Subject: Open-table CNC fiber laser cutting machine for 3000 x 1500 mm sheet

Hello,

Our dealers sell to small sheet-metal job shops that still buy in their laser-cut blanks. We want to offer them an open-table CNC fiber laser cutting machine, without enclosure or sheet changer, which they will stand in a screened laser area. We plan 300 a year. Factory cost should stay below 13,000 euros without laser source, chiller and blower.

The machine must cut a full 3000 x 1500 mm sheet weighing up to 600 kg. Sheets are slid on from a trolley, so the table may be no higher than 700 mm. The head should travel at 80 m/min along and across the sheet and at 30 m/min vertically, accelerate at 5 m/s² over the sheet, place cuts within 0.1 mm, and clear parts that tip up 90 mm above thin sheet. Shops run two shifts in cutting dust. Scrap must come out without unloading the table, and an operator at either end must be able to stop everything.

Floor space is 5.5 x 3.0 m with the operator's controls in any position. Our dealers' forklifts lift 3.0 t.

It has to connect to:
- 380 V three-phase, 3.2 kW for the machine itself
- a separate 1.5 kW source, whose fiber ends in a QBH plug
- nitrogen at 20 bar and oxygen at 10 bar, in 10 mm tube
- two 6 mm cooling-water tubes
- the shop's 3000 m³/h blower, by a 200 mm duct

We are a welding and sheet-metal works and will build it ourselves. Our largest mill travels 700 mm. We have a slideway grinder long enough for the bed, but it can take off only 0.5 mm.

Please send us a proposal.

Regards,
Head of Product

# The design

**Design decisions**

1. **The sheet stays still and the head travels.** A moving table would need at least 6 m of floor for a 3 m sheet, against 5.5 m allowed. The 600 kg sheet alone would then take 3000 N at 5 m/s². A gantry with its carriage is about 170 kg (estimate). Travels are 3040 x 1520 mm, which leaves 20 mm at each end of the sheet and 10 mm at each side.

2. **The bed is welded tube.** Each side beam is a 150 x 400 x 14 mm S235 tube 4.3 m long, about 480 kg. The same outline cast with 25 mm walls has 25,000 mm² of section and weighs about 770 kg. The pair would add 580 kg to an estimated 2600 kg machine that already takes two forklifts. A casting would also need a pattern and a long mill.
   - Ten cross members tie the beams together.
   - Four levelling feet are enough. With 1000 N of gantry at mid-span, 1000 x 4120³ / (48 x 206,000 x 264 x 10⁶) gives 0.03 mm of sag.

3. **The ways are ground, because no mill here reaches them.** An 80 x 15 x 3800 mm seat bar goes on each beam after the frame is welded and aged. It is packed level to 0.2 mm, and its stitch welds may bow it another 0.2 mm. That total stays within the grinder's 0.5 mm. Datum strips 3 mm thick are ground in the same setting. The rail lies against one edge and the rack against the other, so both are straight to one another.

4. **Racks suit 80 m/min.** A 32 mm ball screw 3.2 m between bearings is limited by whirling to about 400 rpm, or 13 m/min at 32 mm lead. We use module 2 helical racks with 30-tooth pinions, 10:1 planetary reducers and 750 W servos.
   - One motor turn moves 20 mm. Thrust is 2.4 N m x 10 x 0.93 / 0.0318 m = 700 N rated and 2100 N peak.
   - Y has a drive on each side, since the rails are 1890 mm apart. With the carriage at one end, that side moves about 131 kg including rotor inertia (estimate). It needs 655 N at 5 m/s².
   - X moves about 70 kg, again with its rotor's inertia, and needs 350 N.
   - The same motor, reducer and pinion serve all three places, which helps the cost.
   - A jack screw draws each drive's slotted mesh plate toward its rack to set the backlash.
   - Peak reducer output is 67 N m. Peak braking tips the worse side with about 550 N m (estimate), or 1.6 kN over the 340 mm between its blocks. With weight and tooth forces a size 25 block takes under 4 kN; catalogue ratings of that size start near 20 kN.

5. **The beam is an aluminium extrusion.** It is 210 x 140 mm in 6063-T6, with two cells and a 16 mm deck to thread the rail screws into, and weighs about 48 kg. A 200 x 150 x 8 steel tube weighs 87 kg, and both Y drives would have to accelerate the difference. With 400 N of carriage at mid-span, 400 x 2000³ / (48 x 70,000 x 24.9 x 10⁶) gives 0.04 mm. 300 beams a year are some 14 t of section, which spreads the die's cost. Deck and rail shoulders are ground like the bed.

6. **An overrun ends in the buffers.** With the carriage at one end, that side's 131 kg at 1.33 m/s carries 116 J, which 2100 N stops in 55 mm. The Y switches trip 5 mm past the travel and the buffers are met at 50 mm, so they take the last 10 mm, plus 1.3 mm for each millisecond of the controls' response, which has still to be worked out.

7. **The head rides on a short screw.** A 400 W servo on a 16 x 10 ball screw gives about 700 N for a slide and head weighing roughly 100 N. It reaches 30 m/min at 3000 rpm. The screw can run back under that weight, so this motor has a brake. The nozzle moves from 10 mm below the slat tips to 110 mm above them.

8. **Slats carry the sheet and let slugs fall.** There are 75 slats of 4 mm, 47 mm apart, standing in 6 mm combs. An inner comb takes about 1.2 N/mm of sheet and slats over 1060 mm clear, or 169 N m with its ends taken as free to turn. A sheet that is slid on can bear on the ball row alone, which puts up to 5900 / 2 N on the middle of an inner comb, or 2950 x 1.06 / 4 = 782 N m. With only the 6 x 30 mm that the outer combs have below their slots, the stress would be 869 MPa, against 235 MPa yield. The inner combs therefore reach 50 mm further down between the cross members: 782,000 / (6 x 80² / 6) = 122 MPa. Four balls flush with the tips help loading.
   - Chutes at 38° and a 40° roof lead scrap into six rolling trays. These are linked in threes and drawn out through the front. A full tray may weigh 100 kg (estimate), so each machine comes with a trolley at runner height, 229 mm, to take it.
   - The fume duct lies between the trays. Its 24 holes of 50 mm add up to about its own section. It ends in a socket for the 200 mm duct.

9. **Fiber, gas and leads cross three moving joints.** Drag chains serve Y, X and Z, with bend radii of 126.5, 125 and 109 mm. The Y chain is fixed near mid-bed, so it needs to cover only about half the travel. The fiber keeps to the chain's edge and has no fixed bend below 120 mm. Gas valves are rated 25 bar and sit under a slotted cover on the right side.

10. **Electrics sit in a closed rear bay.** A welded wall keeps sparks out, and filtered fans hold the bay above room pressure. Stop buttons stand on the console at the front and on the left side at the rear. The safety relay first calls a quick stop, which takes 1.33 / (2100 / 131) = 0.083 s from full speed with the carriage at one end. After 0.2 s it removes the drives' torque. Bellows and an electric oiler protect the Y and X ways for two-shift work.

**Making**

- Bed tubes, cross members and legs: sawn, drilled and welded.
- Combs, slats and bed plates: laser cut.
- Covers, trays and chutes: laser cut and folded from 1.5 to 3 mm sheet. The longest folds have a 3 mm inside radius for the wider die.
- Saddles, risers, carriage plate and most Z parts: milled from 6061, each well inside 700 mm.
- Beam: extruded, straightened to 0.3 mm, ground and drilled.
- Bought: rails, racks, reducers, servos, ball screw, cutting head, chains, bellows, oiler, valves and electrical units.

**Assembly and service**

1. Weld and age the bed, add the seat bars, grind, drill and paint, then fit the feet.
2. Fit Y rails, racks, blocks and stops, then the bay's pans, units and lidded deck, the scrap trays and the slats.
3. Fit saddles, risers and beam on their dowels. Build the two Y drives aside and set them into mesh.
4. Fit the X rails and rack, the carriage plate with its drive, then the Z unit and head.
5. Fit bellows, covers, chains and lines, then the console.

For service, the bay has three lids that stay open on friction hinges. The gantry must first be moved forward off them. The right gantry box has a door and the head cover a lens hatch. The front door lifts off for the trays.

**Check against the brief**

- Sheet 3000 x 1500 mm: met, 3040 x 1520 mm.
- 600 kg: met, at 122 MPa in the inner combs with the whole sheet on the balls. These then bear 1475 N each, for which their rating must be confirmed.
- Table height 700 mm: met, 625 mm.
- 80 m/min: to be tested. It needs 4000 rpm, above the motor's rated 3000 rpm. The torque curve must show 2.2 N m plus friction there, and the 7.2 N m peak for the stops above; if not, motor or ratio must change.
- 30 m/min vertical: met at the motor's rated speed.
- 5 m/s²: met on estimated masses up to 60 m/min; above that it hangs on the same curve. The worse side needs 655 N plus friction, close to the 700 N rated but well within the 2100 N peak.
- Cuts within 0.1 mm: to be tested. The rack mesh is drawn with 0.2 mm of backlash, which alone would miss it. The jack screws must close that, and what is left must first be added to the reducers' play and the beam's growth with heat.
- 90 mm clearance: met with the head raised. The beam is then lowest, 102 mm above a 2 mm sheet.
- Scrap removal and stops at both ends: met.
- Floor 5.5 x 3.0 m: missed. The machine itself fits, at 4.82 x 2.66 m with the console swung to its widest, but the light barriers don't: by ISO 13855 they need at least 0.85 + 1.6 x 0.083 = 0.98 m on each side of the 2.31 m wide gantry, or 4.3 m across, and as much beyond its 3.75 m sweep, or 5.7 m along. The controls' response time has still to be added, and the buyer must say whether the screened area can have that room. If it can't, another guard has to be worked out.
- 3.0 t: 2600 kg estimated, to be weighed. Forklifts are rated with the load's middle about 0.5 m out, and here it is over 1 m, so two must lift together, one from each side.
- 3.2 kW: to be measured. Motor ratings add up to 2.65 kW and controls to about 0.3 kW, before losses. These can exceed the 0.25 kW left, so the draw in the hardest job must be worked out before release.
- Gas pressures: to be tested. Valves, tee and gas unions are rated 25 bar and the regulator 10 bar, but tubes and head have still to be confirmed for 20 bar.
- Connections: met for the 200 mm duct, the QBH plug and the tubes. The two gas unions are M16 for 10 mm tube, the two water unions M12 for 6 mm. The 230 V drives run between phase and neutral, so the buyer must say whether the shops' 380 V supply has a neutral; if not, a transformer is needed.
- Two shifts in cutting dust: to be tested, for wear of bellows and racks and the life of the bay's filter.
- Cost: not costed. The tube bed, extruded beam, repeated drives and folded covers serve it, but parts and hours must be added up against the 13,000 euros.
- 300 a year: not shown. The slideway grinder must do about six beds and six beams a week, and its hours have to be worked out.

Trade-offs and hazards:

- Fume extraction is missed for small sheets. The blower gives 0.45 m/s round a full sheet but only 0.13 m/s over a bare table, as there are no zone dampers. A small sheet's fumes can then reach the operator, so each bay needs a damper and walls of its own, for about 3 x 0.13 = 0.39 m/s. How the dampers are worked and how the walls let the trays pass has still to be designed. The duct's holes must be sized anew, and a trial with smoke must show whether that speed is enough.
- The fiber bends to about 110 mm in the Z chain, which the source's supplier must approve.
- The Z unit is greased by hand.
- Laser safety depends on the screened area. Each machine comes with two-channel switches for the area's doors. They are wired into the rear stop box, in series with its button, and so stop beam and gantry through the safety relay. Whoever stays inside needs goggles for the source's wavelength, which also come with the machine, and light barriers round the table to stop the gantry. The model below has neither the bays' dampers and walls nor the light barriers, and can't be released without them. The trolley, door switches and goggles aren't in it either and have still to be specified.

design.py (build123d, millimetres) builds the pieces and their assembly, and ends with product, the parts list, where each made piece names the folder of its shop programs. Part 1 of 5:

FILE: design.py
import math
from dataclasses import dataclass, replace
from functools import cache

from build123d import *


# x runs across the bed (the operator's right is -x), y from the rear panel to the console.
# Pieces that repeat stand on their own origin; single covers and plates on the datum of their link.

# ---------------------------------------------------------------- sizes

T, T2, T3 = 1.5, 2, 3  # sheet for covers, for ducts and pans, for brackets
LEAD_IN, PILOT_PLAY = 0.3, 0.04
LONG_BEND = 3  # inside radius of the longest folds, which take a wider die
Y_TRAVEL, X_REACH, Z_TRAVEL = 3040, 760, 120

# Bed
BED_L, BED_X, BED_Z0, BED_Z1 = 4300, 1050, 125, 525
SIDE_TUBE = (150, BED_Z1 - BED_Z0, 14, 21)  # width, height, wall, corner
BED_IN = BED_X - SIDE_TUBE[0]
SKIN_X, SKIN_Z0, SKIN_Z1, TOP_Z = BED_X + T, 128, 539, 620
TABLE_Y, BAY = 640, 1180
STATIONS = [60] + [TABLE_Y + i * BAY for i in range(4)]
BAYS = [y + BAY / 2 for y in STATIONS[1:4]]
CROSS_TUBE, CROSS_Z = (120, 80, 8, 12), (185, 465)
FLOOR_Z, JOIST_Z = (z + CROSS_TUBE[1] / 2 for z in CROSS_Z)
LEG_TUBE, LEG_L, SOLE_T, FOOT_THREAD = (120, 120, 8, 12), 70, 20, 20
SOLE_Z = BED_Z0 - LEG_L - SOLE_T
FUME_TUBE, FUME_L, FUME_HOLE, FUME_HOLE_Z = (260, 180, 4, 8), 4230, 50, 20  # its 24 holes add up to its section, so that all draw alike
SPIGOT, SPIGOT_BORE, EXHAUST_Z = (210, 5, 42), 200, 305  # behind the round blank
FUME_Z = FLOOR_Z + FUME_TUBE[1] / 2
RUNNER, RUNNER_L, RUNNER_GAP = (40, 4), 3890, 23  # the gap takes a roller and 10 of play
SCRAP_W, SCRAP_L, SCRAP_H, SCRAP_LIFT, ROLLER, WHEELBASE = 510, BAY - 6, 50, 4, (40, 12, 8), 960  # a roller: across, wide, stud
SCRAP_X, RUNNER_Z = FUME_TUBE[0] / 2 + RUNNER[1] + RUNNER_GAP + SCRAP_W / 2, FLOOR_Z + RUNNER[1]
SCRAP_Z = RUNNER_Z + SCRAP_LIFT
CHUTE_W, CHUTE_Z, CHUTE_SLOPE, RIDGE_Z, EAVES_X, ROOF_SLOPE = 250, SCRAP_Z + SCRAP_H + 5, 38, 530, 175, 40
CAP_T, PORT_Y, PORT_Z, PORT_D = 10, 330, 275, 90  # the cables' way through the right side beam
LEAD_TUBE, LEAD_TUBE_X, LEAD_TUBE_Y = (40, 60, 2, 4), -870, (620, 4240)  # takes the console's leads through the bed
LEAD_TUBE_Z, LEAD_HOLE_D = FLOOR_Z + LEAD_TUBE[1] / 2, 30
SWITCH_LEAD_D, SWITCH_PORT = 9, (450, 460)  # the Y switches' leads run inside the side beams

# Table
SLATS_A_BAY, SLAT_L, SLAT_H, SLAT_T, SLAT_TIPS, TOOTH, TOOTH_H = 25, 1775, 90, 4, 625, 25, 20
SLAT_PITCH = BAY / SLATS_A_BAY
COMB_X, COMB_T, COMB_TOP, COMB_DROP = (-855, -300, 300, 855), 6, 584, 50  # the inner combs reach that much further down
DIVIDER_TUBE, BALL_BAR, BALL_X = (30, 40, 2, 4), (30, 20), (-570, -190, 190, 570)
DIVIDER_Y, BALL_Y = (STATIONS[2], STATIONS[3] + 9 * SLAT_PITCH), STATIONS[2] + 16 * SLAT_PITCH
GUARD_X = 896

# Guideways
RAIL_X, WAY_Y, SEAT_W, SEAT_T, SEAT_L, SEAT_OFF = 945, 1985, 80, 15, 3800, 17
GRIND_STOCK, DATUM_T, PLUG_D, PLUG_PITCH = 0.5, 3, 8, 145
WAY_Z = BED_Z1 + SEAT_T
Y_RAIL_L, X_RAIL_L, Z_RAIL_L, RAIL_PITCH = 3640, 1820, 320, 60
# Profile rails: width, height, waist, hole, counterbore, its depth
RAIL = {25: (23, 22, 16.6, 7, 11, 9), 15: (15, 15, 11, 4.5, 7.5, 5.3)}
# Their blocks: height, gap, width, length, steel length, hole pitch, thread, its depth
BLOCK = {25: (40, 5.5, 48, 84, 58, 35, 6, 8), 15: (28, 4.3, 34, 61.4, 39.4, 26, 4, 5)}
MODULE, TEETH, HELIX, FEED, RATIO, BACKLASH = 2, 30, 19.53, 200, 10, 0.2  # FEED: mm a pinion turn
PINION_R = FEED / (2 * math.pi)
RACK, RACK_OFF, RACK_HOLES, RACK_PITCH, Y_RACK_L, X_RACK_L = 24, 52, -13, 125, 3460, 1740
STOP_W, Y_STOP, X_STOP, STOP_DROP = 50, (70, 45), (50, 30), 7  # long, high
BUFFER_D, BUFFER, BUFFER_STUD, TRIP, Y_OVERRUN, X_OVERRUN = 25, 30, 12, 5, 50, 25
Y_BUFFER_X, X_BUFFER_X = (-13, 13), (0,)
Y_STOP_OFF, X_STOP_OFF, Y_SWITCH_OFF, X_SWITCH_OFF = 8, 107, 44, 67  # from the rail toward the rack
SWITCH, SWITCH_EYE, PEDESTAL_H, STRIKER = (20, 32, 8), 10, 28, (35, 30, 30)
BELLOWS_X, BELLOWS_W, BELLOWS_Z0, WAY_FOLD, BEAM_FOLD = 968, 136, 545, 27, 18
WAY_STRIDE, BELLOWS_TAB = 48, 8  # half the room between the legs of a stiffener

# Gantry
BOX_Y0, BOX_Y1, BOX_IN, BOX_TOP, BOX_SILL = 240, 690, 872, 937, 629
RIGHT_X, RIGHT_Z0, LEFT_X, LEFT_Y0, SHELF_Z = -1205, 504, 1100, 207, 878
RECESS_X, RECESS_Y = 915, 430  # where the boxes give room for the carriage's overrun
STRAP, STRAP_Z = (70, 26), 646
DOOR_Y0, DOOR_Y1, DOOR_Z0, DOOR_Z1, DOOR_GAP, DOOR_RIM, LOCK_Z = 293, 640, 532, 914, 2, 20, 870
DOOR_MID, DOOR_PIN, DOOR_LUG = (DOOR_Y0 + DOOR_Y1) / 2, (11, 14), (20, 4, 24)
DOOR_OPEN, STAY_UP = 103, 300  # the stay's ends above the pivot
VENT_X0, VENT_X1, VENT_Z0, VENT_Z1, VENT_Y = -1172, -890, 676, 865, 210
PLATE_T, SADDLE_IN, BLOCK_Y, DRIVE_Y, DRIVE_HOLE = 20, 902, (295, 635), 350, 98
SADDLE_Z0 = WAY_Z + BLOCK[25][0]
SADDLE_Z1 = SADDLE_Z0 + PLATE_T
BEAM_X, BEAM_Y0, BEAM_Y1, BEAM_Z0, BEAM_Z1, BEAM_WALL, BEAM_DECK = 1040, 457, 667, 730, 870, 10, 16
BEAM_Y = (BEAM_Y0 + BEAM_Y1) / 2
BEAM_STEP, BEAM_STEP_W, BEAM_SEAT_X = 4, 8, 860  # the datum shoulders and the seats on the risers
BEAM_RELIEF = (2, 1, 0.5)  # run-out for the wheel at the foot of a shoulder
RISER_X, RISER, RISER_WINDOW = 1000, (60, 200, BEAM_Z0 - SADDLE_Z1), (90, 80, 15)
X_RAIL_Y, X_RAIL_GAP, X_BLOCK_PITCH, DOWEL_D, DOWEL_L = 483, 158, 122, 8, 16
DOWEL_SLOT, DOWEL_DEPTH = (12, DOWEL_D + PILOT_PLAY), 12  # in a riser: long, wide
HOOD_Y0, HOOD_Y1, HOOD_Z0, HOOD_Z1 = 459, 687, 745, 928  # the X bellows
MESH, LUG, CHAIN_BAR = (110, 150, 12), (20, 50, 15), (135, 50, 12)
REDUCER_PILOT, REDUCER_PCD, SERVO_Z, SERVO_PILOT, SERVO_PCD = 68, 80, 117, 70, 90
POWER_Z, ENCODER_Z, PLUG_X = 175, 217, -52  # a servo's plugs
BEAM_WAY, BEAM_WAY_D, OIL_WAY_D = (520, 795), 50, 6.6  # where leads enter the beam, and oil lines pass a plate
SHAFT_Z0, SHAFT_Z1, PINION_Z0, END_WASHER, MESH_WASHER = -50.5, -14.5, -59, (28, 3), (8.4, 21, 4)

# Carriage; x from its middle
CARRIAGE_X, CAR_W, CAR_Y0, CAR_SEAM, CAR_Y1, CAR_TOP, TAIL_Z = -168, 104.5, 243, 705, 915, 1225, 982
TAIL_STEP, HEAD_COVER_Z = [(395, TAIL_Z), (440, 935)], 760
CAR_Z0 = BEAM_Z1 + BLOCK[25][0]
CAR_Z1 = CAR_Z0 + PLATE_T
BASE_Y0, BASE_Y1, RIB_Y, BASE_Z0, Z_RAIL_X, RIB_W, GUSSET_T = 676, 692, 712, 745, 62, 24, 16
RIB_LIP, Z_DOWEL_D, Z_DOWEL_L = 2, 6, 12
Z_SLIP_D = Z_DOWEL_D + 0.02  # a stock oversize reamer, for the pieces that slip over the base's dowels
BASE_Z1 = BASE_Z0 + Z_RAIL_L
SLIDE_Y0 = RIB_Y + BLOCK[15][0]
SLIDE_Y1 = SLIDE_Y0 + 16
SCREW_Y, SCREW_Z0, SCREW_Z1, LEAD, NUT_Z, Z_MOTOR_Z = 717, 794, 1000, 10, 975, BASE_Z1 + 12
FIXED_D, FLOATING_D, SHOULDER_D, NUT_D, Z_PILOT = 28, 26, 22, 28, 50  # bearing seats, ball nut and motor pilot
NIP, FLAT = 0.3, 0.5  # the fixed bearing stands proud of its block; the flat on the screw's end
HEAD_Y, UNDER_TIPS = 786, 10  # the stroke ends this far below the slat tips
NOZZLE_Z = SLAT_TIPS - UNDER_TIPS + Z_TRAVEL
Z_SWITCH_X, Z_SWITCH_Z, Z_SWITCH = 91, (763, 1042), (18, 28, 38)
Z_PLUG_X, Z_PLUG_Y, Z_POWER_Z, Z_BRAKE_Z, Z_ENCODER_Z = 27, -46, Z_MOTOR_Z + 64, Z_MOTOR_Z + 93, Z_MOTOR_Z + 121

# Cutting head, from the nozzle's tip
OPTICS = {"window": ((110, 318), 2), "lens": ((160, 265), 7)}  # heights, thickness
FIBER_PORT, SIGNAL_PORT, GAS_PORT, WATER_PORTS = (0, 0, 500), (-48, 0, 325), (44, 0, 80), [(53, -14, 310), (53, 18, 310)]
NOZZLE_H, CERAMIC_Z, ORIFICE, QBH_Z = 14, 24, 1.5, 370

# Covers of the bed
REAR_Y, REAR_CREASE, REAR_CORNER, FRONT_Y = -50, 975, -37, 4540
SPLIT_Y0, SPLIT_Y1 = 2175, 2450  # the slanted seam of the side panels
LOUVRE_X, LOUVRE_Z, LOUVRE_PLATE, LOUVRE, LOUVRE_PITCH = -490, 319, (696, 182), (65, 14, 6), (168, 25)
BLANK_D = 250
DECK_Z, DECK_Y1, HINGE_Y, HINGE_INSET, LID_Y0, HANDLE_Y, HANDLE_W = TOP_Z - T, 614, 585, 90, 45, 102, 96
DECK_T = T2  # as thick as the lids, since it bears their hinges' friction
LIDS = [(-543, 610), (70, 610), (598, 440)]  # middle, width
LID_RIB, LID_RIB_Y, LID_RIB_INSET, BEARER_Y, FRONT_BEARER_Y = (20, 20, 2, 4), (200, 430), 19, (10, 608), 4345
LID_SWITCH_GAP = 4  # from a switch to its shut lid
DUCT_X, DUCT_Z0, DUCT_Z1, DUCT_Y1, TRAY_Z, LIP = -1212, 207, 333, 1890, 265, 22
BRACKET_Y, BRACKET_T = (200, 780, 1700, 2600, 3350, 4050), 6
VALVE_Y0, VALVE_Y1, VALVE_TOP, VALVE_RIM, VALVE_Z = 42, 551, 432, 22, 365
VALVE_SLOPE = [(-1181, VALVE_TOP), (DUCT_X - T, 393)]
POST_X, POST_Y, ARM_Z, ARM_TUBE, ARM_PLATE_T, ARM_FOOT, ARM_FOOT_L = -1240, 4420, 300, (50, 50, 3, 6), 10, (100, 80, 4, 8), 105
CONSOLE_Z, CONSOLE_W, CONSOLE_TURN, LEAN, KEYBOARD_Y = 766, 400, 20, 8, 76
SOCKET_D, SOCKET_BORE, SOCKET_L, SWIVEL_D, SWIVEL_T, SWIVEL_L, SWIVEL_BORE, SWIVEL_PLAY = 68, 45, 70, 98, 8, 50, 30, 0.06
POST_TOP = CONSOLE_Z - SWIVEL_T - SOCKET_L
SHELL_T, STAND_T, SWIVEL_PCD, PEG_L = 2.5, 4, 82, 20
SWING = 180 - math.degrees(math.asin(2 * DOWEL_D / SWIVEL_PCD))
BOARD, BOARD_HOLES, BOARD_PITCH, BOARD_ROW, STANDOFF_L = (140, 70, 1.6), (65, 36), 24, 28, 12
FRONT_DOOR_X, FRONT_DOOR_Z = (720, 760), (190, 540)  # half widths and heights of its lower and upper edge
FRONT_DOOR_LIFT, FRONT_DOOR_GRIP = 18, (22, 12)
ISOLATOR, STOP_BOX, ENTRY_Y, ENTRY_Z, ENTRY_D = (90, 120, 80), (70, 70, 55), (95, 240), 400, 25
KERB_Y, WAY_PLEATS, BEAM_PLEATS = 452, 76, 56

LINK = 56  # pitch of the drag chains
X, Y, Z = Vector(1, 0, 0), Vector(0, 1, 0), Vector(0, 0, 1)
CUT = Mode.SUBTRACT
SIDES = (-1, 1)
HERE = [Location()]


# ---------------------------------------------------------------- features

def block(x0, x1, y0, y1, z0, z1, mode=Mode.ADD):
    with Locations(((x0 + x1) / 2, (y0 + y1) / 2, (z0 + z1) / 2)):
        Box(abs(x1 - x0), abs(y1 - y0), abs(z1 - z0), mode=mode)


def facing(point, way):
    return Location(Plane(point, z_dir=way))


def rods(points, way, d, length, mode=Mode.ADD):
    with Locations(*[facing(p, way) for p in points]):
        Cylinder(d / 2, length, align=(Align.CENTER, Align.CENTER, Align.MIN), mode=mode)


def discs(*steps, mode=Mode.ADD):
    """Steps (diameter, from, to) about the z axis."""
    for d, z0, z1 in steps:
        rods([(0, 0, z0)], Z, d, z1 - z0, mode)


def shape(outline):
    """A sketch through corners (u, v) or (u, v, radius)."""
    with BuildSketch() as s:
        with BuildLine():
            Polyline(*[p[:2] for p in outline], close=True)
        make_face()
        for u, v, r in [p for p in outline if len(p) == 3 and p[2]]:
            fillet(s.vertices().sort_by(lambda q: math.dist((q.X, q.Y), (u, v)))[0], r)
    return s.sketch


def oblong(u0, u1, v0, v1, r=0):
    return [(u0, v0, r), (u1, v0, r), (u1, v1, r), (u0, v1, r)]


def centred(w, h, r=0, u=0, v=0):
    return oblong(u - w / 2, u + w / 2, v - h / 2, v + h / 2, r)


def prism(axis, a, b, *outlines, mode=Mode.ADD):
    """Outlines extruded from a to b; they lie in (y, z) for X, (x, z) for Y and (x, y) for Z."""
    plane, way = {"X": (Plane.YZ, X), "Y": (Plane.XZ, Y), "Z": (Plane.XY, Z)}[axis]
    faces = [(Pos(way * min(a, b)) * (plane * shape(o))).face() for o in outlines]
    extrude(faces, amount=abs(b - a), dir=way, mode=mode)


def inner_side(path, t):
    """The line that runs t to the left of a path."""
    ways = [(Vector(*b) - Vector(*a)).normalized() for a, b in zip(path, path[1:])]
    lefts = [Z.cross(w) for w in ways]
    points = [Vector(*p) + (m + n) * (t / (1 + m.dot(n))) for p, m, n in zip(path, lefts[:1] + lefts, lefts + lefts[-1:])]
    return [(p.X, p.Y) for p in points]


def bend_radii(path, left, right):
    """The path with one radius where it turns left and another where it turns right."""
    turns = [(b[0] - a[0]) * (c[1] - b[1]) - (b[1] - a[1]) * (c[0] - b[0]) for a, b, c in zip(path, path[1:], path[2:])]
    return [path[0], *[(*p, left if k > 0 else right) for p, k in zip(path[1:], turns)], path[-1]]


def folded(axis, a, b, path, t=T, r=None):
    """Sheet that lies to the left of the path, bent at an inside radius r, or of one thickness."""
    r = r or t
    prism(axis, a, b, bend_radii(path, r + t, r) + bend_radii(inner_side(path, t), r, r + t)[::-1])


def relief(t=T, r=None):
    """How far a flange stops short of the next one at a box corner."""
    return t + (r or t) + 1


def tube(axis, a, b, section, u=0, v=0):
    w, h, wall, r = section
    prism(axis, a, b, centred(w, h, r, u, v))
    prism(axis, a, b, centred(w - 2 * wall, h - 2 * wall, r - wall, u, v), mode=CUT)


def lead_in(edges, d):
    chamfer([e for e in edges.filter_by(GeomType.CIRCLE) if math.isclose(2 * e.radius, d)], LEAD_IN)


def angle(leg, wall):
    return [(0, 0), (leg, 0), (leg, wall), (wall, wall), (wall, leg), (0, leg)]


def row(count, pitch, middle=0):
    return [middle + (i - (count - 1) / 2) * pitch for i in range(count)]


def grid(xs, ys, zs):
    xs, ys, zs = (v if isinstance(v, (list, tuple)) else [v] for v in (xs, ys, zs))
    return [(x, y, z) for x in xs for y in ys for z in zs]


def square(pcd, z):
    """Four places on a bolt circle."""
    return grid(row(2, pcd / math.sqrt(2)), row(2, pcd / math.sqrt(2)), z)


def at(points):
    return [Pos(*p) for p in points]


def on(frames, places):
    return [f * p for f in frames for p in places]


def turned(x, y, z):
    """A place on the left of the bed, or turned half round on the right."""
    return Pos(x, y, z) * Rot(0, 0, 180 * (x < 0))


# ---------------------------------------------------------------- screws and their holes

# Every machine screw on the guideways, gantry, carriage and slide goes in with medium thread locker.
CAP, BUTTON, TAPPING, GRUB = "ISO4762", "ISO7380", "TAPPING", "ISO4026"
PITCH = {3: 0.5, 4: 0.7, 5: 0.8, 6: 1, 8: 1.25, 10: 1.5, 20: 2.5}
CLEAR = {3: 3.4, 4: 4.5, 4.2: 5, 5: 5.5, 6: 6.6, 8: 9, 10: 11}
HEAD = {CAP: {3: (5.5, 3, 2.5), 4: (7, 4, 3), 5: (8.5, 5, 4), 6: (10, 6, 5), 8: (13, 8, 6), 10: (16, 10, 8)},
        BUTTON: {3: (5.7, 1.65, 2), 4: (7.6, 2.2, 2.5), 5: (9.5, 2.75, 3), 6: (10.5, 3.3, 4), 8: (14, 4.4, 5)},
        TAPPING: {4.2: (8, 3.4, 2.5)}}  # across, high, key
PILOT, CLINCH_HOLE = 3.3, 6.4  # for 4.2 tapping screws and M5 clinch nuts


@dataclass
class Screws:
    """Like screws: where the heads bear, the thickness that they clamp, and how deep the heads are sunk."""
    kind: str
    d: float
    length: float
    grip: float
    places: list
    sink: float = 0

    def on(self, frames):
        return replace(self, places=on(frames, self.places))

    def seen_from(self, frame):
        return self.on([frame.inverse()])

    def mirrored(self):
        flip = lambda v: Vector(-v.X, v.Y, v.Z)
        return replace(self, places=[facing(flip(p.position), flip(p.z_axis.direction)) for p in self.places] + self.places)

    def __add__(self, other):
        return replace(self, places=self.places + other.places)


def screws(kind, d, length, grip, out, points, sink=0):
    return Screws(kind, d, length, grip, [facing(p, out) for p in points], sink)


def tappers(out, points, grip=T, length=9.5):
    return screws(TAPPING, 4.2, length, grip, out, points)


def bores(group, d, top, depth):
    with Locations(*[p * Pos(0, 0, top) for p in group.places]):
        Cylinder(d / 2, depth, align=(Align.CENTER, Align.CENTER, Align.MAX), mode=CUT)


def clearance(*groups):
    for g in groups:
        bores(g, CLEAR[g.d], 0, g.grip)
        if g.sink:
            bores(g, math.ceil(HEAD[g.kind][g.d][0] + 1), g.sink, g.sink)


def tapped(*groups, depth=None):
    for g in groups:
        bores(g, PILOT if g.kind == TAPPING else g.d, -g.grip, depth or g.length - g.grip + 2.5)


def clinch_places(group, wall=T):
    """The far side of the sheet that the screws go into."""
    return [p * Pos(0, 0, -group.grip - wall) * Rot(180, 0, 0) for p in group.places]


def clinch_holes(group, wall=T):
    bores(group, CLINCH_HOLE, -group.grip, wall)


def make_screw(g):
    with BuildPart() as p:
        discs((g.d, -g.length, 0))
        if g.kind == TAPPING:
            chamfer(p.edges().sort_by(Axis.Z)[0], 1.9)
        across, high, key = HEAD[g.kind][g.d] if g.kind != GRUB else (0, 0, g.d / 2)
        if g.kind == CAP:
            discs((across, 0, high))
        elif g.kind != GRUB:
            revolve(Plane.XZ * shape([(0, 0), (across / 2, 0), (across * 0.46, high * 0.45), (across / 4, high), (0, high)]), Axis.Z)
        with BuildSketch(Plane.XY.offset(high)):
            RegularPolygon(key / 2, 6, major_radius=False)
        extrude(amount=-0.55 * (high or g.d), mode=CUT)
    return p.part


# ---------------------------------------------------------------- drag chains

@dataclass
class Chain:
    """A drag chain. In its frame it starts along +y from the fixed pivot, loops toward +z and returns to the moving pivot at y = end."""
    axis: str
    fixed: str
    moving: str
    frame: Location
    links: int
    radius: float
    end: float
    sag: float = 0  # of the free run, over a span of 1800

    def laid(self, loop, end):
        span, arc = loop - end, math.pi * self.radius

        def point(s):
            if s < loop:
                return s, 0
            if s < loop + arc:
                a = (s - loop) / self.radius
                return loop + self.radius * math.sin(a), self.radius * (1 - math.cos(a))
            back = s - loop - arc
            return loop - back, 2 * self.radius - self.sag * (span / 1800) ** 2 * math.sin(math.pi * min(back / span, 1))

        s, pivots = 0, [(0, 0)]
        while len(pivots) < self.links:
            for _ in range(6):
                s += LINK - math.dist(point(s), pivots[-1])
            pivots.append(point(s))
        return pivots

    def pose(self, travel=0):
        """The pivot and heading of each link, with the axis at that travel."""
        end = self.end + travel
        loop = ((self.links - 1) * LINK - math.pi * self.radius + end) / 2
        for _ in range(4):
            loop += (end - self.laid(loop, end)[-1][0]) / 2
        pivots = self.laid(loop, end)
        headings = [(math.degrees(math.atan2(b[1] - a[1], b[0] - a[0])) + 90) % 360 - 90 for a, b in zip(pivots, pivots[1:])]
        return pivots, headings + [180]

    def places(self):
        return [self.frame * Pos(0, *p) * Rot(h, 0, 0) for p, h in zip(*self.pose())]

    def ends(self):
        return self.places()[::self.links - 1]

    def bends(self, travel=0):
        headings = self.pose(travel)[1]
        return {f"{self.axis} chain {i}": headings[i] - headings[i - 1] for i in range(1, self.links - 1)}

    def bodies(self):
        return [self.fixed, *[f"{self.axis} link {i}" for i in range(1, self.links - 1)], self.moving]


WIDE, NARROW = (110, 50), (85, 40)  # outside of the links
CHAIN_X, CHAIN_Y = -1125, 330
Y_CHAIN_Z, X_CHAIN_Z = TRAY_Z + WIDE[1] / 2, SHELF_Z + T2 + WIDE[1] / 2
Y_CHAIN_TOP = SADDLE_Z0 - CHAIN_BAR[2] - WIDE[1] / 2
Y_ANCHOR, X_ANCHOR, X_TOW, Z_ANCHOR = 1900, 100, 125, (564, 1205)
Y_CHAIN = Chain("Y", "bed", "gantry", Pos(CHAIN_X, Y_ANCHOR, Y_CHAIN_Z), 51, (Y_CHAIN_TOP - Y_CHAIN_Z) / 2, BOX_Y1 - Y_ANCHOR, sag=70)
X_CHAIN = Chain("X", "gantry", "carriage", Pos(X_ANCHOR, CHAIN_Y, X_CHAIN_Z) * Rot(0, 0, -90), 26, 125, CARRIAGE_X + X_TOW - X_ANCHOR)
Z_CHAIN = Chain("Z", "carriage", "slide", Pos(CARRIAGE_X, *Z_ANCHOR) * Rot(0, 0, 180) * Rot(90, 0, 0), 14, 109, LINK)
CHAINS = (Y_CHAIN, X_CHAIN, Z_CHAIN)
X_CHAIN_TOP = X_CHAIN_Z + 2 * X_CHAIN.radius
TOW_Z = X_CHAIN_TOP + WIDE[1] / 2
Z_CHAIN_BACK = Z_ANCHOR[0] - NARROW[1] / 2
MAST_Y = Z_CHAIN_BACK + 2 * Z_CHAIN.radius
ANCHOR_PITCH = 36


def anchor_screws(place, size, side, grip, length):
    """Two screws into the inserts of an end link, on its outer (-1) or inner (1) side."""
    return screws(CAP, 5, length, grip, Z * side, grid(row(2, ANCHOR_PITCH), LINK / 2, side * (size[1] / 2 + grip))).on([place])


# ---------------------------------------------------------------- places

def switch_places(stops, aside, overrun):
    return [stop * Pos(s * aside, TRIP - overrun - BUFFER, 0) for stop, s in zip(stops, SIDES)]


LOWER_CROSS, UPPER_CROSS = ([Pos(0, y, z) * Rot(0, 0, 180 * (y < TABLE_Y)) for y in STATIONS] for z in CROSS_Z)
BEAM_CAPS = [Pos(x, y, (BED_Z0 + BED_Z1) / 2) * Rot(180 * (y == 0), 180 * (x < 0), 0) for x in row(2, BED_X + BED_IN) for y in (0, BED_L)]
RUNNERS = [Pos(x + s * (SCRAP_W / 2 + RUNNER_GAP + RUNNER[1]), TABLE_Y + 1 + RUNNER_L / 2, FLOOR_Z) * Rot(0, 0, 90 + 90 * s) for x in row(2, 2 * SCRAP_X) for s in SIDES]
SCRAP_TRAYS = at(grid(row(2, 2 * SCRAP_X), BAYS, SCRAP_Z))
ROLLERS = [facing((s * SCRAP_W / 2, y, ROLLER[0] / 2 - SCRAP_LIFT), X * s) for s in SIDES for y in row(2, WHEELBASE)]
TRAY_HANDLE = [Pos(0, SCRAP_L / 2, SCRAP_H * 0.6) * Rot(-90, 0, 0)]
TRAY_HANDLES = on(SCRAP_TRAYS[2::3], TRAY_HANDLE)
# A way's frame: on the rail's underside at mid-length, y along the rail, x toward the rack
Y_WAYS = [turned(s * RAIL_X, WAY_Y, WAY_Z) for s in SIDES]
X_WAY = [Pos(0, X_RAIL_Y, BEAM_Z1) * Rot(0, 0, 90)]
X_RAILS = on(X_WAY, at(grid((0, X_RAIL_GAP), 0, 0)))
RACK_AT = [Pos(RACK_OFF, 0, 0)]
# Past each end of travel a switch trips and the drives brake; four buffers take the speed that the gantry has left, and one the carriage's.
Y_STOP_AT = (Y_TRAVEL + BOX_Y1 - BOX_Y0 + T3) / 2 + Y_OVERRUN + BUFFER
X_STOP_AT = X_REACH + CAR_W + X_OVERRUN + BUFFER
Y_STOPS = on(Y_WAYS, [Pos(Y_STOP_OFF, s * Y_STOP_AT, 0) * Rot(0, 0, 90 - 90 * s) for s in SIDES])
X_STOPS = on(X_WAY, [Pos(X_STOP_OFF, s * X_STOP_AT, 0) * Rot(0, 0, 90 - 90 * s) for s in SIDES])
Y_BUFFERS = on(Y_STOPS, [facing((x, 0, Y_STOP[1] - STOP_DROP), -Y) for x in Y_BUFFER_X])
X_BUFFERS = on(X_STOPS, [facing((x, 0, X_STOP[1] - STOP_DROP), -Y) for x in X_BUFFER_X])
Y_SWITCH_SEATS = [p for stops in (Y_STOPS[:2], Y_STOPS[2:]) for p in switch_places(stops, Y_SWITCH_OFF - Y_STOP_OFF, Y_OVERRUN)]
Y_SWITCHES = Y_SWITCH_SEATS[:3]  # front and rear on the right, rear on the left: each side homes by itself, which squares the gantry
Y_LEAD_HOLES = on(Y_SWITCH_SEATS, [Pos(0, SWITCH[1] + 4, 0)])
X_SWITCHES = switch_places(X_STOPS, X_SWITCH_OFF - X_STOP_OFF, X_OVERRUN)
STRIKERS = [turned(s * CAR_W, X_RAIL_Y + X_STOP_OFF, CAR_Z0) for s in SIDES]
CARRIAGE = [Pos(CARRIAGE_X, 0, 0)]
Y_BLOCKS = at(grid(row(2, 2 * RAIL_X), BLOCK_Y, WAY_Z))
X_BLOCKS = [p * Rot(0, 0, 90) for p in at(grid(row(2, X_BLOCK_PITCH), (X_RAIL_Y, X_RAIL_Y + X_RAIL_GAP), BEAM_Z1))]
Z_RAILS = [p * Rot(-90, 0, 0) for p in at(grid(row(2, 2 * Z_RAIL_X), RIB_Y, BASE_Z0 + Z_RAIL_L / 2))]
Z_BLOCKS = [p * Rot(-90, 0, 0) for p in at(grid(row(2, 2 * Z_RAIL_X), RIB_Y, (905, 1020)))]
# A drive's frame: on the reducer's axis where the mesh plate lies, x away from the rack
Y_DRIVES = [turned(s * (RAIL_X + RACK_OFF + PINION_R), DRIVE_Y, SADDLE_Z1) for s in SIDES]
X_DRIVE = [Pos(0, X_RAIL_Y + RACK_OFF + PINION_R, CAR_Z1) * Rot(0, 0, 90)]
DRIVES = Y_DRIVES + on(CARRIAGE, X_DRIVE)
PINIONS = [d * Rot(0, 0, (w.inverse() * d).position.Y * 360 / FEED) for d, w in zip(DRIVES, Y_WAYS + X_WAY)]
RISERS = at(grid(row(2, 2 * RISER_X), BEAM_Y, SADDLE_Z1))
RISER_DOWELS = [grid(x, row(2, 168), z) for x, z in ((-15, 0), (15, RISER[2]))]
SADDLE_DOWELS, BEAM_DOWELS = ([p.position for p in on(RISERS, at(points))] for points in RISER_DOWELS)
SPINDLE = [Pos(0, SCREW_Y, 0)]
SPINDLE_AT = on(CARRIAGE, SPINDLE)
FOOT_BEARING = on(SPINDLE_AT, [Pos(0, 0, SCREW_Z0 - 8)])
HEAD_AT = [Pos(CARRIAGE_X, HEAD_Y, NOZZLE_Z)]
Z_SWITCHES = [p * Rot(-90, 0, 0) for p in at(grid(Z_SWITCH_X, BASE_Y1, Z_SWITCH_Z))]
SENSOR_BOXES = [Pos(-1070, 580, SADDLE_Z1), Pos(CARRIAGE_X + 57, X_RAIL_Y, CAR_Z1) * Rot(0, 0, 90)]
OIL_PORTS, PORT_PITCH = 5, 13  # spare ports are plugged
MANIFOLDS = at(grid(row(2, 2140), 472, SADDLE_Z1)) + [Pos(CARRIAGE_X + 18, 663, CAR_Z1) * Rot(0, 0, 90)]
METERED, METER_L = [(-2, -1), (-2, -1), (-2, 1, 2)], 16  # the ports that wet a rail or rack; the main line passes the others unmetered
METERS = [box * Pos(0, PORT_PITCH * i, 30) for box, ports in zip(MANIFOLDS, METERED) for i in ports]
Y_OIL_WAYS = [grid((s * RAIL_X, s * (RAIL_X + RACK_OFF)), 444, SADDLE_Z1) for s in SIDES]
X_OIL_WAYS = [*grid(-11, (X_RAIL_Y + X_RAIL_GAP, X_RAIL_Y), CAR_Z1), (-82, X_RAIL_Y + RACK_OFF, CAR_Z1)]
GUARDS = [turned(s * GUARD_X, y, JOIST_Z) for s in SIDES for y in BAYS]
WAY_ENDS = [Pos(s * BELLOWS_X, y, BED_Z1) * Rot(0, 0, 180 * (y > 0)) for y in (0, BED_L) for s in SIDES]
WAY_FRAMES = [turned(s * BELLOWS_X, y, 0) for y in (BOX_Y0, BOX_Y1) for s in SIDES]
FRAME_Y0, FRAME_Y1 = BOX_Y0 - T3 / 2, BOX_Y1 + T3 / 2
BRACKETS = at(grid(-SKIN_X, BRACKET_Y, DUCT_Z0))
LID_AT = [Pos(x, HINGE_Y, DECK_Z) for x, _ in LIDS]
HINGES = [Pos(x + s * (w / 2 - HINGE_INSET), HINGE_Y, DECK_Z) for x, w in LIDS for s in (-1, 0, 1)]
HANDLES = [Pos(x, HANDLE_Y, DECK_Z + T2) for x, _ in LIDS]
BEARERS = [Pos(x + (w + 3) / 2, 0, DECK_Z - DECK_T - DIVIDER_TUBE[1] / 2) for x, w in LIDS[:2]]
LID_SWITCH_UP = DECK_Z - LID_SWITCH_GAP - Z_SWITCH[0] / 2 - BEARERS[0].position.Z
LID_SWITCHES = [BEARERS[i] * Pos(s * DIVIDER_TUBE[0] / 2, 140, LID_SWITCH_UP) * Rot(0, 90 * s, 0) for i, s in ((0, -1), (0, 1), (1, 1))]
ENTRIES = [Location(Plane((SKIN_X, y, ENTRY_Z), x_dir=Y, z_dir=X)) for y in ENTRY_Y]  # isolator and rear stop button, on the left side
LOUVRE_AT = [Pos(LOUVRE_X, REAR_Y, LOUVRE_Z) * Rot(90, 0, 0)]
GRILLES = [turned(s * SKIN_X, 4400, 492) for s in SIDES]
OILER, OILER_INLET = [Pos(-950, REAR_Y, 262)], (-92, -26, 56)
FITTINGS = grid(row(4, 34, -1134), 0, 244)
UNIONS = [facing(p, -Y) for p in FITTINGS]
CONDUIT, FIBER_IN, SOURCE_IN = (-1134, 0, 292), (-1160, 70, DUCT_Z0), (-1150, 130, DUCT_Z0)
GLANDS, FIBER_GLAND = [facing(CONDUIT, -Y), facing(SOURCE_IN, -Z)], [facing(FIBER_IN, -Z)]
VALVES = at(grid(-SKIN_X, (290, 400), VALVE_Z))  # oxygen, nitrogen
REGULATOR, GAS_TEE = [Pos(-SKIN_X, 170, VALVE_Z)], [Pos(-SKIN_X, 500, VALVE_Z) * Rot(0, -90, 0)]
CONSOLE = [Pos(POST_X, POST_Y, CONSOLE_Z) * Rot(0, 0, CONSOLE_TURN)]
CONSOLE_BACK, CONSOLE_FACE, CONSOLE_H = -110, -45, 138
BACK = [Pos(0, CONSOLE_BACK, 0) * Rot(LEAN, 0, 0)]  # z runs up the console's back
BUTTON_AT, CONTACT_DEPTH, LEAD_HOLE = grid((-150, -95, -50), CONSOLE_FACE, 100), 42, (-110, 0, 30)
BUTTONS = on(CONSOLE, [facing(p, Y) for p in BUTTON_AT])
PEGS = [Pos(SWIVEL_PCD / 2, 0, -PEG_L), facing((-SOCKET_BORE / 2 - 1.5, 0, -SWIVEL_T - 9), -X)]  # one in the swivel, one in its socket
LOCK = [Location(Plane((RIGHT_X, DOOR_MID, LOCK_Z), x_dir=Z, z_dir=-X))]
PIN_X, PIN_Z = RIGHT_X + DOOR_PIN[0], DOOR_Z0 + DOOR_PIN[1]
DOOR_LUGS = [Pos(RIGHT_X + T, DOOR_Y1 - T, PIN_Z), Pos(RIGHT_X + T, DOOR_Y0 + T, PIN_Z) * Rot(180, 0, 0)]
STAY_LUG = [Pos(0, 0, STAY_UP) * DOOR_LUGS[0]]
CHEEK_H = BEAM_Z0 - 2 - BOX_SILL
CHEEKS = [Pos(s * BOX_IN, BOX_Y1 - T, BOX_SILL + CHEEK_H / 2) * Rot(0, 90 - 90 * s, 0) for s in SIDES]
STRAPS = [turned(s * (BOX_IN + T), BEAM_Y0, STRAP_Z) for s in SIDES]

# The rear bay: width, length and height of each unit, and where it stands
PAN_Z = FLOOR_Z + T2
UNITS = {"Servo drive": ((55, 160, 150), grid(row(4, 80, -560), 470, PAN_Z)),
         "Main breaker": ((72, 85, 75), grid(-740, 200, PAN_Z)),
         "Mains filter": ((60, 110, 50), grid(-630, 200, PAN_Z)),
         "Contactor": ((45, 80, 90), grid((-530, -470), 200, PAN_Z)),
         "Safety relay": ((45, 100, 112), grid(-410, 200, PAN_Z)),
         "Brake relay": ((28, 75, 65), grid(-340, 470, PAN_Z)),
         "Control breaker": ((36, 85, 75), grid(-350, 200, PAN_Z)),
         "Earth bar": ((24, 120, 24), grid(-790, 480, PAN_Z)),
         "Power supply": ((97, 159, 30), grid(-250, 214, PAN_Z)),
         "Height controller": ((110, 150, 45), grid(270, 470, PAN_Z)),
         "Monitor supply": ((51, 78, 28), grid(420, 480, PAN_Z)),
         "Computer": ((260, 220, 80), grid(640, 350, PAN_Z))}
BOARD_AT = [Pos(300, 230, FLOOR_Z + STANDOFF_L)]
BOARD_FIXINGS = grid(row(3, BOARD_HOLES[0]), row(2, BOARD_HOLES[1]), 0)
BOARD_POSTS = on([BOARD_AT[0] * Pos(0, 0, -STANDOFF_L)], at(BOARD_FIXINGS))
PAN_Y0, PAN_Y1, EAR = 20, 612, 14
BRIDGE_X, BRIDGE_W, BRIDGE_Z, BAY_X = (-730, 180), 80, 411, -860
WIRE_Z = BRIDGE_Z + 6
LID_EARTH = [Pos(x - 125, HANDLE_Y, DECK_Z) * Rot(0, 180, 0) for x, _ in LIDS]
EARTH = at(grid((-800, 800), 240, PAN_Z)) + LID_EARTH  # a stud in each pan and lid; bed, gantry and carriage have a screw
BONDS = [Pos(-BED_IN, 480, 330) * Rot(90, 0, 0) * Rot(0, 90, 0), Pos(-1052, 532, SADDLE_Z1) * Rot(0, 0, 90), Pos(CARRIAGE_X - 72, X_RAIL_Y, CAR_Z1) * Rot(0, 0, -90)]
LUG_T, BOND_GRIP = 1, 1.7
FANS = [facing(p, -Y) for p in grid(row(2, 336, LOUVRE_X), PAN_Y0, 312)]
FILTER, FILTER_Z, FILTER_RIM, FILTER_Y = (644, 154), 308, 7, (-40, -20)


# ---------------------------------------------------------------- fastenings

def rail_screws(size, length):
    _, high, _, _, _, sink = RAIL[size]
    d, long = {25: (6, 25), 15: (4, 20)}[size]
    return screws(CAP, d, long, high - sink, Z, grid(0, row((length - 16) // RAIL_PITCH + 1, RAIL_PITCH), high - sink))


def block_screws(size, thick, sink, length):
    high, *_, pitch, d, _ = BLOCK[size]
    return screws(CAP, d, length, thick - sink, Z, grid(row(2, pitch), row(2, pitch), high + thick - sink), sink)


def rack_screws(length):
    return screws(CAP, 6, 30, RACK - 7, Z, grid(RACK_HOLES, row(round(length / RACK_PITCH), RACK_PITCH), RACK - 7), 7)


def stop_screws(long, high):
    return screws(CAP, 6, high + 10, high, Z, grid(row(2, 30), row(2, 22, long - 30), high))


def panel_screws(top, bottom):
    return screws(BUTTON, 5, 10, T, X, grid(SKIN_X, top, 499) + grid(SKIN_X, bottom, 150)).mirrored()


def unit_screws(size):
    return tappers(Z, grid(0, row(2, size[1] + EAR), T2), T2)


def port_block_screws(ports):
    return screws(CAP, 4, 30, 20, Z, grid(0, row(2, ports * PORT_PITCH + 9), 20))


# Guideways
Y_RAIL_SCREWS = rail_screws(25, Y_RAIL_L)
Y_RACK_SCREWS = rack_screws(Y_RACK_L).on(RACK_AT)
X_RAIL_SCREWS = rail_screws(25, X_RAIL_L).on(X_RAILS)
X_RACK_SCREWS = rack_screws(X_RACK_L).on(on(X_WAY, RACK_AT))
Z_RAIL_SCREWS = rail_screws(15, Z_RAIL_L).on(Z_RAILS)
Y_STOP_SCREWS, X_STOP_SCREWS = stop_screws(*Y_STOP).on(Y_STOPS), stop_screws(*X_STOP).on(X_STOPS)
SWITCH_SCREWS = screws(CAP, 3, 45, PEDESTAL_H + SWITCH[2], Z, grid(row(2, 11), 15, PEDESTAL_H + SWITCH[2]))
STRIKER_SCREWS = screws(CAP, 6, 40, STRIKER[2], -Z, grid(-20, row(2, 16), -STRIKER[2]))
Y_BLOCK_SCREWS = block_screws(25, PLATE_T, 7, 20).on(Y_BLOCKS)
X_BLOCK_SCREWS = block_screws(25, PLATE_T, 7, 20).on(X_BLOCKS)
Z_BLOCK_SCREWS = block_screws(15, SLIDE_Y1 - SLIDE_Y0, 4.4, 16).on(Z_BLOCKS)
# Drives
REDUCER_SCREWS = screws(CAP, 6, 25, MESH[2], -Z, square(REDUCER_PCD, 0))
SERVO_SCREWS = screws(CAP, 6, 20, 8, Z, square(SERVO_PCD, SERVO_Z + 8))
MESH_SLOTS, MESH_GRIP = (row(2, 70), row(2, 124)), MESH[2] + MESH_WASHER[2]
MESH_SCREWS = screws(CAP, 8, 30, MESH_GRIP, Z, grid(*MESH_SLOTS, MESH_GRIP))
LUG_X = -70
LUG_SCREWS = screws(CAP, 6, 25, LUG[2], Z, grid(LUG_X, row(2, 32), LUG[2]))
JACK_SCREW = screws(CAP, 6, 35, LUG[0] / 2 - LUG_X - MESH[0] / 2, -X, [(LUG_X - LUG[0] / 2, 0, MESH[2] / 2)])
PINION_SEAT = SHAFT_Z0 - 0.5  # the end washer draws the pinion up to the shaft's shoulder
PINION_SCREW = screws(BUTTON, 8, 16, SHAFT_Z0 - PINION_SEAT + END_WASHER[1], -Z, [(0, 0, PINION_SEAT - END_WASHER[1])])
PINION_GUARD_SCREWS = screws(BUTTON, 5, 10, T, -Z, grid(57, row(2, 50), -PLATE_T - T))
# Gantry
BEAM_BOLTS = screws(CAP, 10, 160, RISER[2] + BEAM_WALL, Z, grid(row(2, 32), row(2, 124), RISER[2] + BEAM_WALL))
EDGE_Z = SADDLE_Z0 + PLATE_T / 2
WAY_FRAME_SCREWS = (screws(BUTTON, 5, 12, T3, -Y, grid(row(2, 66, BELLOWS_X), FRAME_Y0, SADDLE_Z0 + 7))
                    + screws(BUTTON, 5, 12, T3, Y, grid(row(2, 66, BELLOWS_X), FRAME_Y1, SADDLE_Z0 + 7))).mirrored()
WAY_END_SCREWS = screws(BUTTON, 5, 10, T, Z, grid(row(2, 60), 20, T))
BELLOWS_HOLES = grid(row(2, 117), TOP_Z + BELLOWS_TAB / 2 - 0.5, 0)
BELLOWS_SCREWS = (screws(BUTTON, 3, 4, 1, -Y, [(BELLOWS_X + x, FRAME_Y0 - 1, z) for x, z, _ in BELLOWS_HOLES])
                  + screws(BUTTON, 3, 4, 1, Y, [(BELLOWS_X + x, FRAME_Y1 + 1, z) for x, z, _ in BELLOWS_HOLES])).mirrored()
BEAM_END_SCREWS = screws(BUTTON, 5, 12, T, X, [(BEAM_X + T, y, BEAM_Z1 - BEAM_DECK / 2) for y in (475, 562, 649)]).mirrored()
CHAIN_BAR_Y = BOX_Y1 - LINK / 2
CHAIN_BAR_SCREWS = screws(CAP, 6, 30, PLATE_T, Z, grid((-1058, -1084), CHAIN_BAR_Y, SADDLE_Z1))
SMALL_BOX_SCREWS, MANIFOLD_SCREWS = port_block_screws(3), port_block_screws(OIL_PORTS).on(MANIFOLDS)
GAS_TEE_SCREWS = replace(SMALL_BOX_SCREWS, grip=SMALL_BOX_SCREWS.grip + T).on(GAS_TEE)
RIGHT_BOX_SCREWS = (screws(BUTTON, 5, 12, T, -Y, grid((-1055, -1085), BOX_Y0, EDGE_Z))
                    + screws(BUTTON, 5, 12, T, Y, grid((-1055, -1085), BOX_Y1, EDGE_Z)))
LEFT_BOX_SCREWS = screws(BUTTON, 5, 12, T, X, grid(LEFT_X, (262, 465, 668), EDGE_Z))
BOX_LID_SCREWS = tappers(Z, grid(row(3, 140, -1035), BOX_Y0 + 12, BOX_TOP) + grid(row(3, 120, -1055), BOX_Y1 - 12, BOX_TOP))
VENT_SCREWS = tappers(-Y, grid((VENT_X0 + 14, VENT_X1 - 14), BOX_Y0 - T, (VENT_Z0 - 14, VENT_Z1 + 14)))
LEFT_VENT_X, LEFT_VENT_Z = 986, 772
LEFT_VENT_SCREWS = tappers(-Y, grid(row(2, 156, LEFT_VENT_X), LEFT_Y0 - T, row(2, 156, LEFT_VENT_Z)))
CHEEK_SCREWS = tappers(Y, grid(RECESS_X - BOX_IN + 12, T, row(2, 64)))
STRAP_SCREWS = tappers(-X, grid(-T, row(2, 40), 0))
REAR_CHEEK_SCREWS = tappers(-Y, grid(-BOX_IN - 11, BOX_Y0, (642, 850)))
PIVOT_SCREW = screws(CAP, 4, 8, 0, Y, [(DOOR_PIN[0] - T, DOOR_LUG[1], 0)])
APRON_X, APRON_Y, LEDGE = row(6, 336), 244, (20, 3)
APRON_HOLE = 6  # wide for its long rows of screws
LEDGE_AT = [Pos(0, APRON_Y + T, SHELF_Z) * Rot(0, 180, 0)]
SHELF_SCREWS = screws(BUTTON, 6, 12, T2, -Y, grid(APRON_X, BEAM_Y0 - T2, 845))
APRON_SCREWS = screws(BUTTON, 5, 10, T, -Y, grid(APRON_X, BEAM_Y0 - T, 746))
LEDGE_SCREWS = screws(BUTTON, 5, 10, T, -Y, grid(APRON_X, APRON_Y, SHELF_Z - 10))
# Carriage
GUSSET_X = row(2, 2 * CAR_W - GUSSET_T)
TOE_Z = CAR_Z1 + 25
GUSSET_SCREWS = screws(CAP, 6, 40, TOE_Z - CAR_Z1, Z, grid(GUSSET_X, (520, 560), TOE_Z))
BASE_SCREWS = screws(CAP, 6, 30, BASE_Y1 - BASE_Y0, Y,
                     grid((-92, -34, 34, 92), BASE_Y1, CAR_Z0 + PLATE_T / 2) + grid(GUSSET_X, BASE_Y1, (965, 1010)))
BEARING_Z, FOOT_Z = (SCREW_Z1 - 4, SCREW_Z1 + 16), (SCREW_Z0 - 15, SCREW_Z0 + 3)
BEARING_Y = SCREW_Y + 20
HOUSING_DOWELS = grid(row(2, 38), BASE_Y1 - Z_DOWEL_L / 2, (sum(BEARING_Z) / 2, sum(FOOT_Z) / 2))
SEAT_DOWELS = grid(row(2, 24), (BASE_Y0 + BASE_Y1) / 2, BASE_Z1 - Z_DOWEL_L / 2)
HOUSING_SCREWS = screws(CAP, 6, 50, BEARING_Y - 7 - BASE_Y1, Y, grid(row(2, 66), BEARING_Y - 7, (sum(BEARING_Z) / 2, sum(FOOT_Z) / 2)), 7)
RETAINER_SCREWS = screws(CAP, 4, 12, T3 + NIP, Z, grid(row(2, 42), row(2, 22, SCREW_Y), BEARING_Z[1] + T3))
NUT_SCREWS = screws(BUTTON, 5, 20, 10, Z, square(38, NUT_Z + 10))
NUT_BLOCK_SCREWS = screws(CAP, 5, 20, 10, Y, grid(row(2, 42), SLIDE_Y1 - 6, (NUT_Z - 34, NUT_Z - 21)), 6)
MOTOR_SEAT_SCREWS = screws(CAP, 6, 25, Z_MOTOR_Z - BASE_Z1, Z, grid(row(2, 76), (BASE_Y0 + BASE_Y1) / 2, Z_MOTOR_Z))
Z_MOTOR_SCREWS = screws(CAP, 5, 16, 7, Z, square(70, Z_MOTOR_Z + 7))
COUPLING_SCREWS = screws(GRUB, 4, 8, 0, Y, [(0, 13 - FLAT, Z_MOTOR_Z - 40), (0, 15, Z_MOTOR_Z - 22)])
HEAD_SCREWS = screws(CAP, 6, 20, 8, Y, grid(row(2, 92), SLIDE_Y1 + 8, row(2, 100, NOZZLE_Z + 170)))
MAST_SCREWS = screws(CAP, 6, 20, MAST_Y - SLIDE_Y1, Y, grid(row(2, 144), MAST_Y, (990, 1046)))
Z_SWITCH_SCREWS = screws(CAP, 3, 45, Z_SWITCH[2], Z, grid(0, row(2, 18), Z_SWITCH[2]))
SIDE_SCREWS = screws(BUTTON, 5, 12, 2 * T, X, grid(CAR_W + 2 * T, (470, 655), 942)).mirrored()
SIDE_STAY_SCREWS = screws(BUTTON, 5, 10, T, X, [(CAR_W + T, (BASE_Y0 + BASE_Y1) / 2, Z_SWITCH_Z[1])]).mirrored()

ROOF_SCREWS = tappers(X, grid(CAR_W + T, (270, 415, 465, 655), 1194)).mirrored()
TAIL_SCREWS = tappers(X, grid(CAR_W + T, (270, 375), 1004)).mirrored()
HATCH_SCREWS = tappers(-Y, grid(row(2, 130), CAR_Y0 - T, (1005, 1188)))
TOW_T, TOW_TAB, TOW_TABS = 5, 10, row(2, 136, CHAIN_Y)
TOW_SCREWS = screws(BUTTON, 5, 8, T, -X, [(-CAR_W - T, 312, 1080), (-CAR_W - T, 288, 1090)])
HEAD_COVER_SCREWS = tappers(X, grid(CAR_W + 2 * T, CAR_SEAM + 8, (790, 940, 1188))).mirrored()
LENS_HATCH_SCREWS = screws(BUTTON, 5, 8, T, Y, grid(row(2, 130), CAR_Y1 + T, (812, 1200)))
CLEAT_SCREWS = tappers(Z, grid(row(2, 60), Z_CHAIN_BACK - 18, CAR_TOP + T))
# Chain ends
Y_ANCHOR_SCREWS = anchor_screws(Y_CHAIN.places()[0], WIDE, -1, T2, 8)
Y_TOW_SCREWS = anchor_screws(Y_CHAIN.places()[-1], WIDE, -1, CHAIN_BAR[2], 20)
X_ANCHOR_SCREWS = anchor_screws(X_CHAIN.places()[0], WIDE, -1, T2, 8)
X_TOW_SCREWS = anchor_screws(X_CHAIN.places()[-1], WIDE, -1, TOW_T, 12)
Z_ANCHOR_SCREWS = anchor_screws(Z_CHAIN.places()[0], NARROW, -1, T, 8)
Z_TOW_SCREWS = anchor_screws(Z_CHAIN.places()[-1], NARROW, 1, MAST_Y - SLIDE_Y1, 12)
# Bed covers
FRONT_PANEL_SCREWS = panel_screws((2500, 2943, 3415, 3889, 4278), (2230, 2700, 3100, 3474, 3842, 4278))
REAR_PANEL_SCREWS = panel_screws((35, 148, 800, 1575, 2350), (35, 900, 1575, 2120))
GUARD_SCREWS = screws(BUTTON, 5, 10, T, Z, grid(-18, row(2, BAY - 50), T))
DECK_SCREWS = screws(BUTTON, 5, 10, DECK_T, Z, grid(row(3, 700), (STATIONS[0] + 13, TABLE_Y - 13), JOIST_Z + DECK_T))
SILL_Z = CROSS_Z[0] - CROSS_TUBE[1] / 2 - T
RIB_HOLES = grid(row(4, 560), 24, 0)
SILL_SCREWS = screws(BUTTON, 4, 8, T, -Z, RIB_HOLES).on([Pos(0, 0, SILL_Z)])
COPING_SCREWS = tappers(Z, RIB_HOLES).on([Pos(0, 0, TOP_Z)])
LOUVRE_SCREWS = tappers(Z, grid(row(4, 220), row(2, 143), T))
BLANK_SCREWS = tappers(-Y, grid(row(2, 160), REAR_Y - T, row(2, 160, EXHAUST_Z)))
OILER_SCREWS = screws(BUTTON, 6, 12, T, Y, grid((-14, 28), T, 60))
HINGE_DECK_SCREWS = tappers(Z, grid(row(2, 34), 14, 4.5), 4.5, 13)
HINGE_LID_SCREWS = tappers(Z, grid(row(2, 34), -14, 4.5), 4.5 - T2)
HANDLE_SCREWS = screws(BUTTON, 4, 8, T2, -Z, grid(row(2, HANDLE_W), 0, -T2))
PAN_SCREWS = screws(BUTTON, 5, 10, T2, Z, grid((150, 850), (STATIONS[0] + 43, TABLE_Y - 43), PAN_Z)).mirrored()
UNIT_SCREWS = sum((unit_screws(size).on(at(places)) for size, places in UNITS.values()), tappers(Z, [], T2))
BRIDGE_SCREWS = tappers(Z, grid((BRIDGE_X[0] - 15, BRIDGE_X[1] + 15), row(2, 50, PORT_Y), PAN_Z + T2), T2)
EARTH_STUD = screws(BUTTON, 6, 16, T2, -Z, [(0, 0, -T2)]).on(EARTH)
BOND_SCREWS = screws(BUTTON, 6, 12, BOND_GRIP, Z, [(0, 0, BOND_GRIP)]).on(BONDS)
FAN_SCREWS = tappers(Z, grid(row(2, 105), row(2, 105), 25), 25, 32)
ISOLATOR_SCREWS, STOP_BOX_SCREWS = (screws(BUTTON, 5, 12, T2 + T, Z, grid(row(2, size[0] + EAR), 0, T2)) for size in (ISOLATOR, STOP_BOX))
ENTRY_SCREWS = ISOLATOR_SCREWS.on(ENTRIES[:1]) + STOP_BOX_SCREWS.on(ENTRIES[1:])
BOARD_SCREWS = screws(CAP, 3, 8, BOARD[2], Z, [(0, 0, STANDOFF_L + BOARD[2])]).on(BOARD_POSTS)
BRACKET_SCREWS = screws(CAP, 8, 20, BRACKET_T + T, -X, grid(-BRACKET_T, row(2, 32), -40))
DUCT_SCREWS = screws(BUTTON, 5, 8, T2, Z, grid((-40, -120), 0, T2))
LIP_X = (DUCT_X + 14, -SKIN_X - 14)
DUCT_LID_SCREWS = tappers(Z, grid(LIP_X, row(4, 322, 1380), DUCT_Z1 + T))
TRAY_SCREWS = tappers(Z, grid(LIP_X, row(4, 760, 3110), TRAY_Z), T2)
VALVE_COVER_SCREWS = screws(BUTTON, 5, 10, 2 * T, -X, grid(-SKIN_X - T, row(4, 177, 296.5), VALVE_TOP + 12) + grid(-SKIN_X - T, row(2, 531, 296.5), 350))
VALVE_SKIRT_SCREWS = tappers(-X, grid(DUCT_X - T, row(3, 212, 296.5), 318))
VALVE_SCREWS = screws(CAP, 4, 12, T3 + T, -X, grid(-T3, row(2, 64), 0))
END_SCREWS = screws(CAP, 8, 12, T3, Y, grid(1005, BED_L + T3, (190, 325, 460))).mirrored()
FRONT_DOOR_SCREWS = screws(BUTTON, 5, 8, T, Y, grid(row(3, 735), FRONT_Y + T, 528) + grid(row(3, 700), FRONT_Y + T, 202))
GRILLE_SCREWS = screws(BUTTON, 3, 8, 4, X, grid(4, row(2, 104), row(2, 104)))
ARM_SCREWS = screws(CAP, 8, 12, T3, X, grid(T3 - SKIN_X, row(2, 130, POST_Y), (200, 325)))
SWIVEL_SCREWS = screws(BUTTON, 5, 10, SHELL_T, Z, square(SWIVEL_PCD, SHELL_T))
SWIVEL_LOCK = screws(GRUB, 10, 12, 0, Y, [(0, (SOCKET_BORE - SWIVEL_PLAY) / 2 + 12, -SWIVEL_T - 25)])
STAND_SCREWS = screws(BUTTON, 5, 10, STAND_T, -Y, grid(row(2, 90), -STAND_T, (30, 115)))
MONITOR_Z = 262
MONITOR_SCREWS = screws(BUTTON, 4, 10, STAND_T, -Y, grid(row(2, 75), -STAND_T, row(2, 75, MONITOR_Z)))  # VESA 75


# ---------------------------------------------------------------- bed weldment

def side_beam(side):
    tube("Y", 0, BED_L, SIDE_TUBE, side * (BED_X + BED_IN) / 2, (BED_Z0 + BED_Z1) / 2)
    tapped(FRONT_PANEL_SCREWS + REAR_PANEL_SCREWS, WAY_END_SCREWS.on(WAY_ENDS), depth=SIDE_TUBE[2])
    rods([q.position - Z * SEAT_T for q in Y_LEAD_HOLES], -Z, SWITCH_LEAD_D, SIDE_TUBE[2], CUT)
    rods([(side * BED_IN, *SWITCH_PORT)], X * side, 2 * SWITCH_LEAD_D, SIDE_TUBE[2], CUT)


def make_left_side_beam():
    with BuildPart() as p:
        side_beam(1)
        tapped(ENTRY_SCREWS, depth=SIDE_TUBE[2])
        rods(grid(BED_IN, ENTRY_Y, ENTRY_Z), X, ENTRY_D, SIDE_TUBE[0], CUT)
    return p.part


def make_right_side_beam():
    with BuildPart() as p:
        side_beam(-1)
        tapped(BRACKET_SCREWS.on(BRACKETS), VALVE_COVER_SCREWS, VALVE_SCREWS.on(VALVES + REGULATOR), GAS_TEE_SCREWS, BOND_SCREWS, depth=SIDE_TUBE[2])
        rods([(-BED_X, PORT_Y, PORT_Z)], X, PORT_D, SIDE_TUBE[0], CUT)
    return p.part


def make_beam_cap():
    w, h, wall, r = SIDE_TUBE
    with BuildPart() as p:  # closes a side beam and takes the front cover's screws
        prism("Y", -CAP_T, 0, centred(w - 2 * wall - 0.4, h - 2 * wall - 0.4, r - wall))
        tapped(END_SCREWS.seen_from(Pos((BED_X + BED_IN) / 2, BED_L, (BED_Z0 + BED_Z1) / 2)))
    return p.part


def make_lower_cross_member():
    with BuildPart() as p:
        tube("X", -BED_IN, BED_IN, CROSS_TUBE)
        tapped(PAN_SCREWS.seen_from(LOWER_CROSS[0]), SILL_SCREWS.seen_from(LOWER_CROSS[0]), depth=CROSS_TUBE[2])
    return p.part


def make_upper_cross_member():
    with BuildPart() as p:
        tube("X", -BED_IN, BED_IN, CROSS_TUBE)
        tapped(DECK_SCREWS.seen_from(UPPER_CROSS[0]), GUARD_SCREWS.on(GUARDS).seen_from(UPPER_CROSS[2]), depth=CROSS_TUBE[2])
    return p.part


def make_leg():
    with BuildPart() as p:
        tube("Z", 0, LEG_L, LEG_TUBE)
    return p.part


def make_sole_plate():
    with BuildPart() as p:
        prism("Z", 0, SOLE_T, centred(*LEG_TUBE[:2]))
        Hole(FOOT_THREAD / 2)
    return p.part
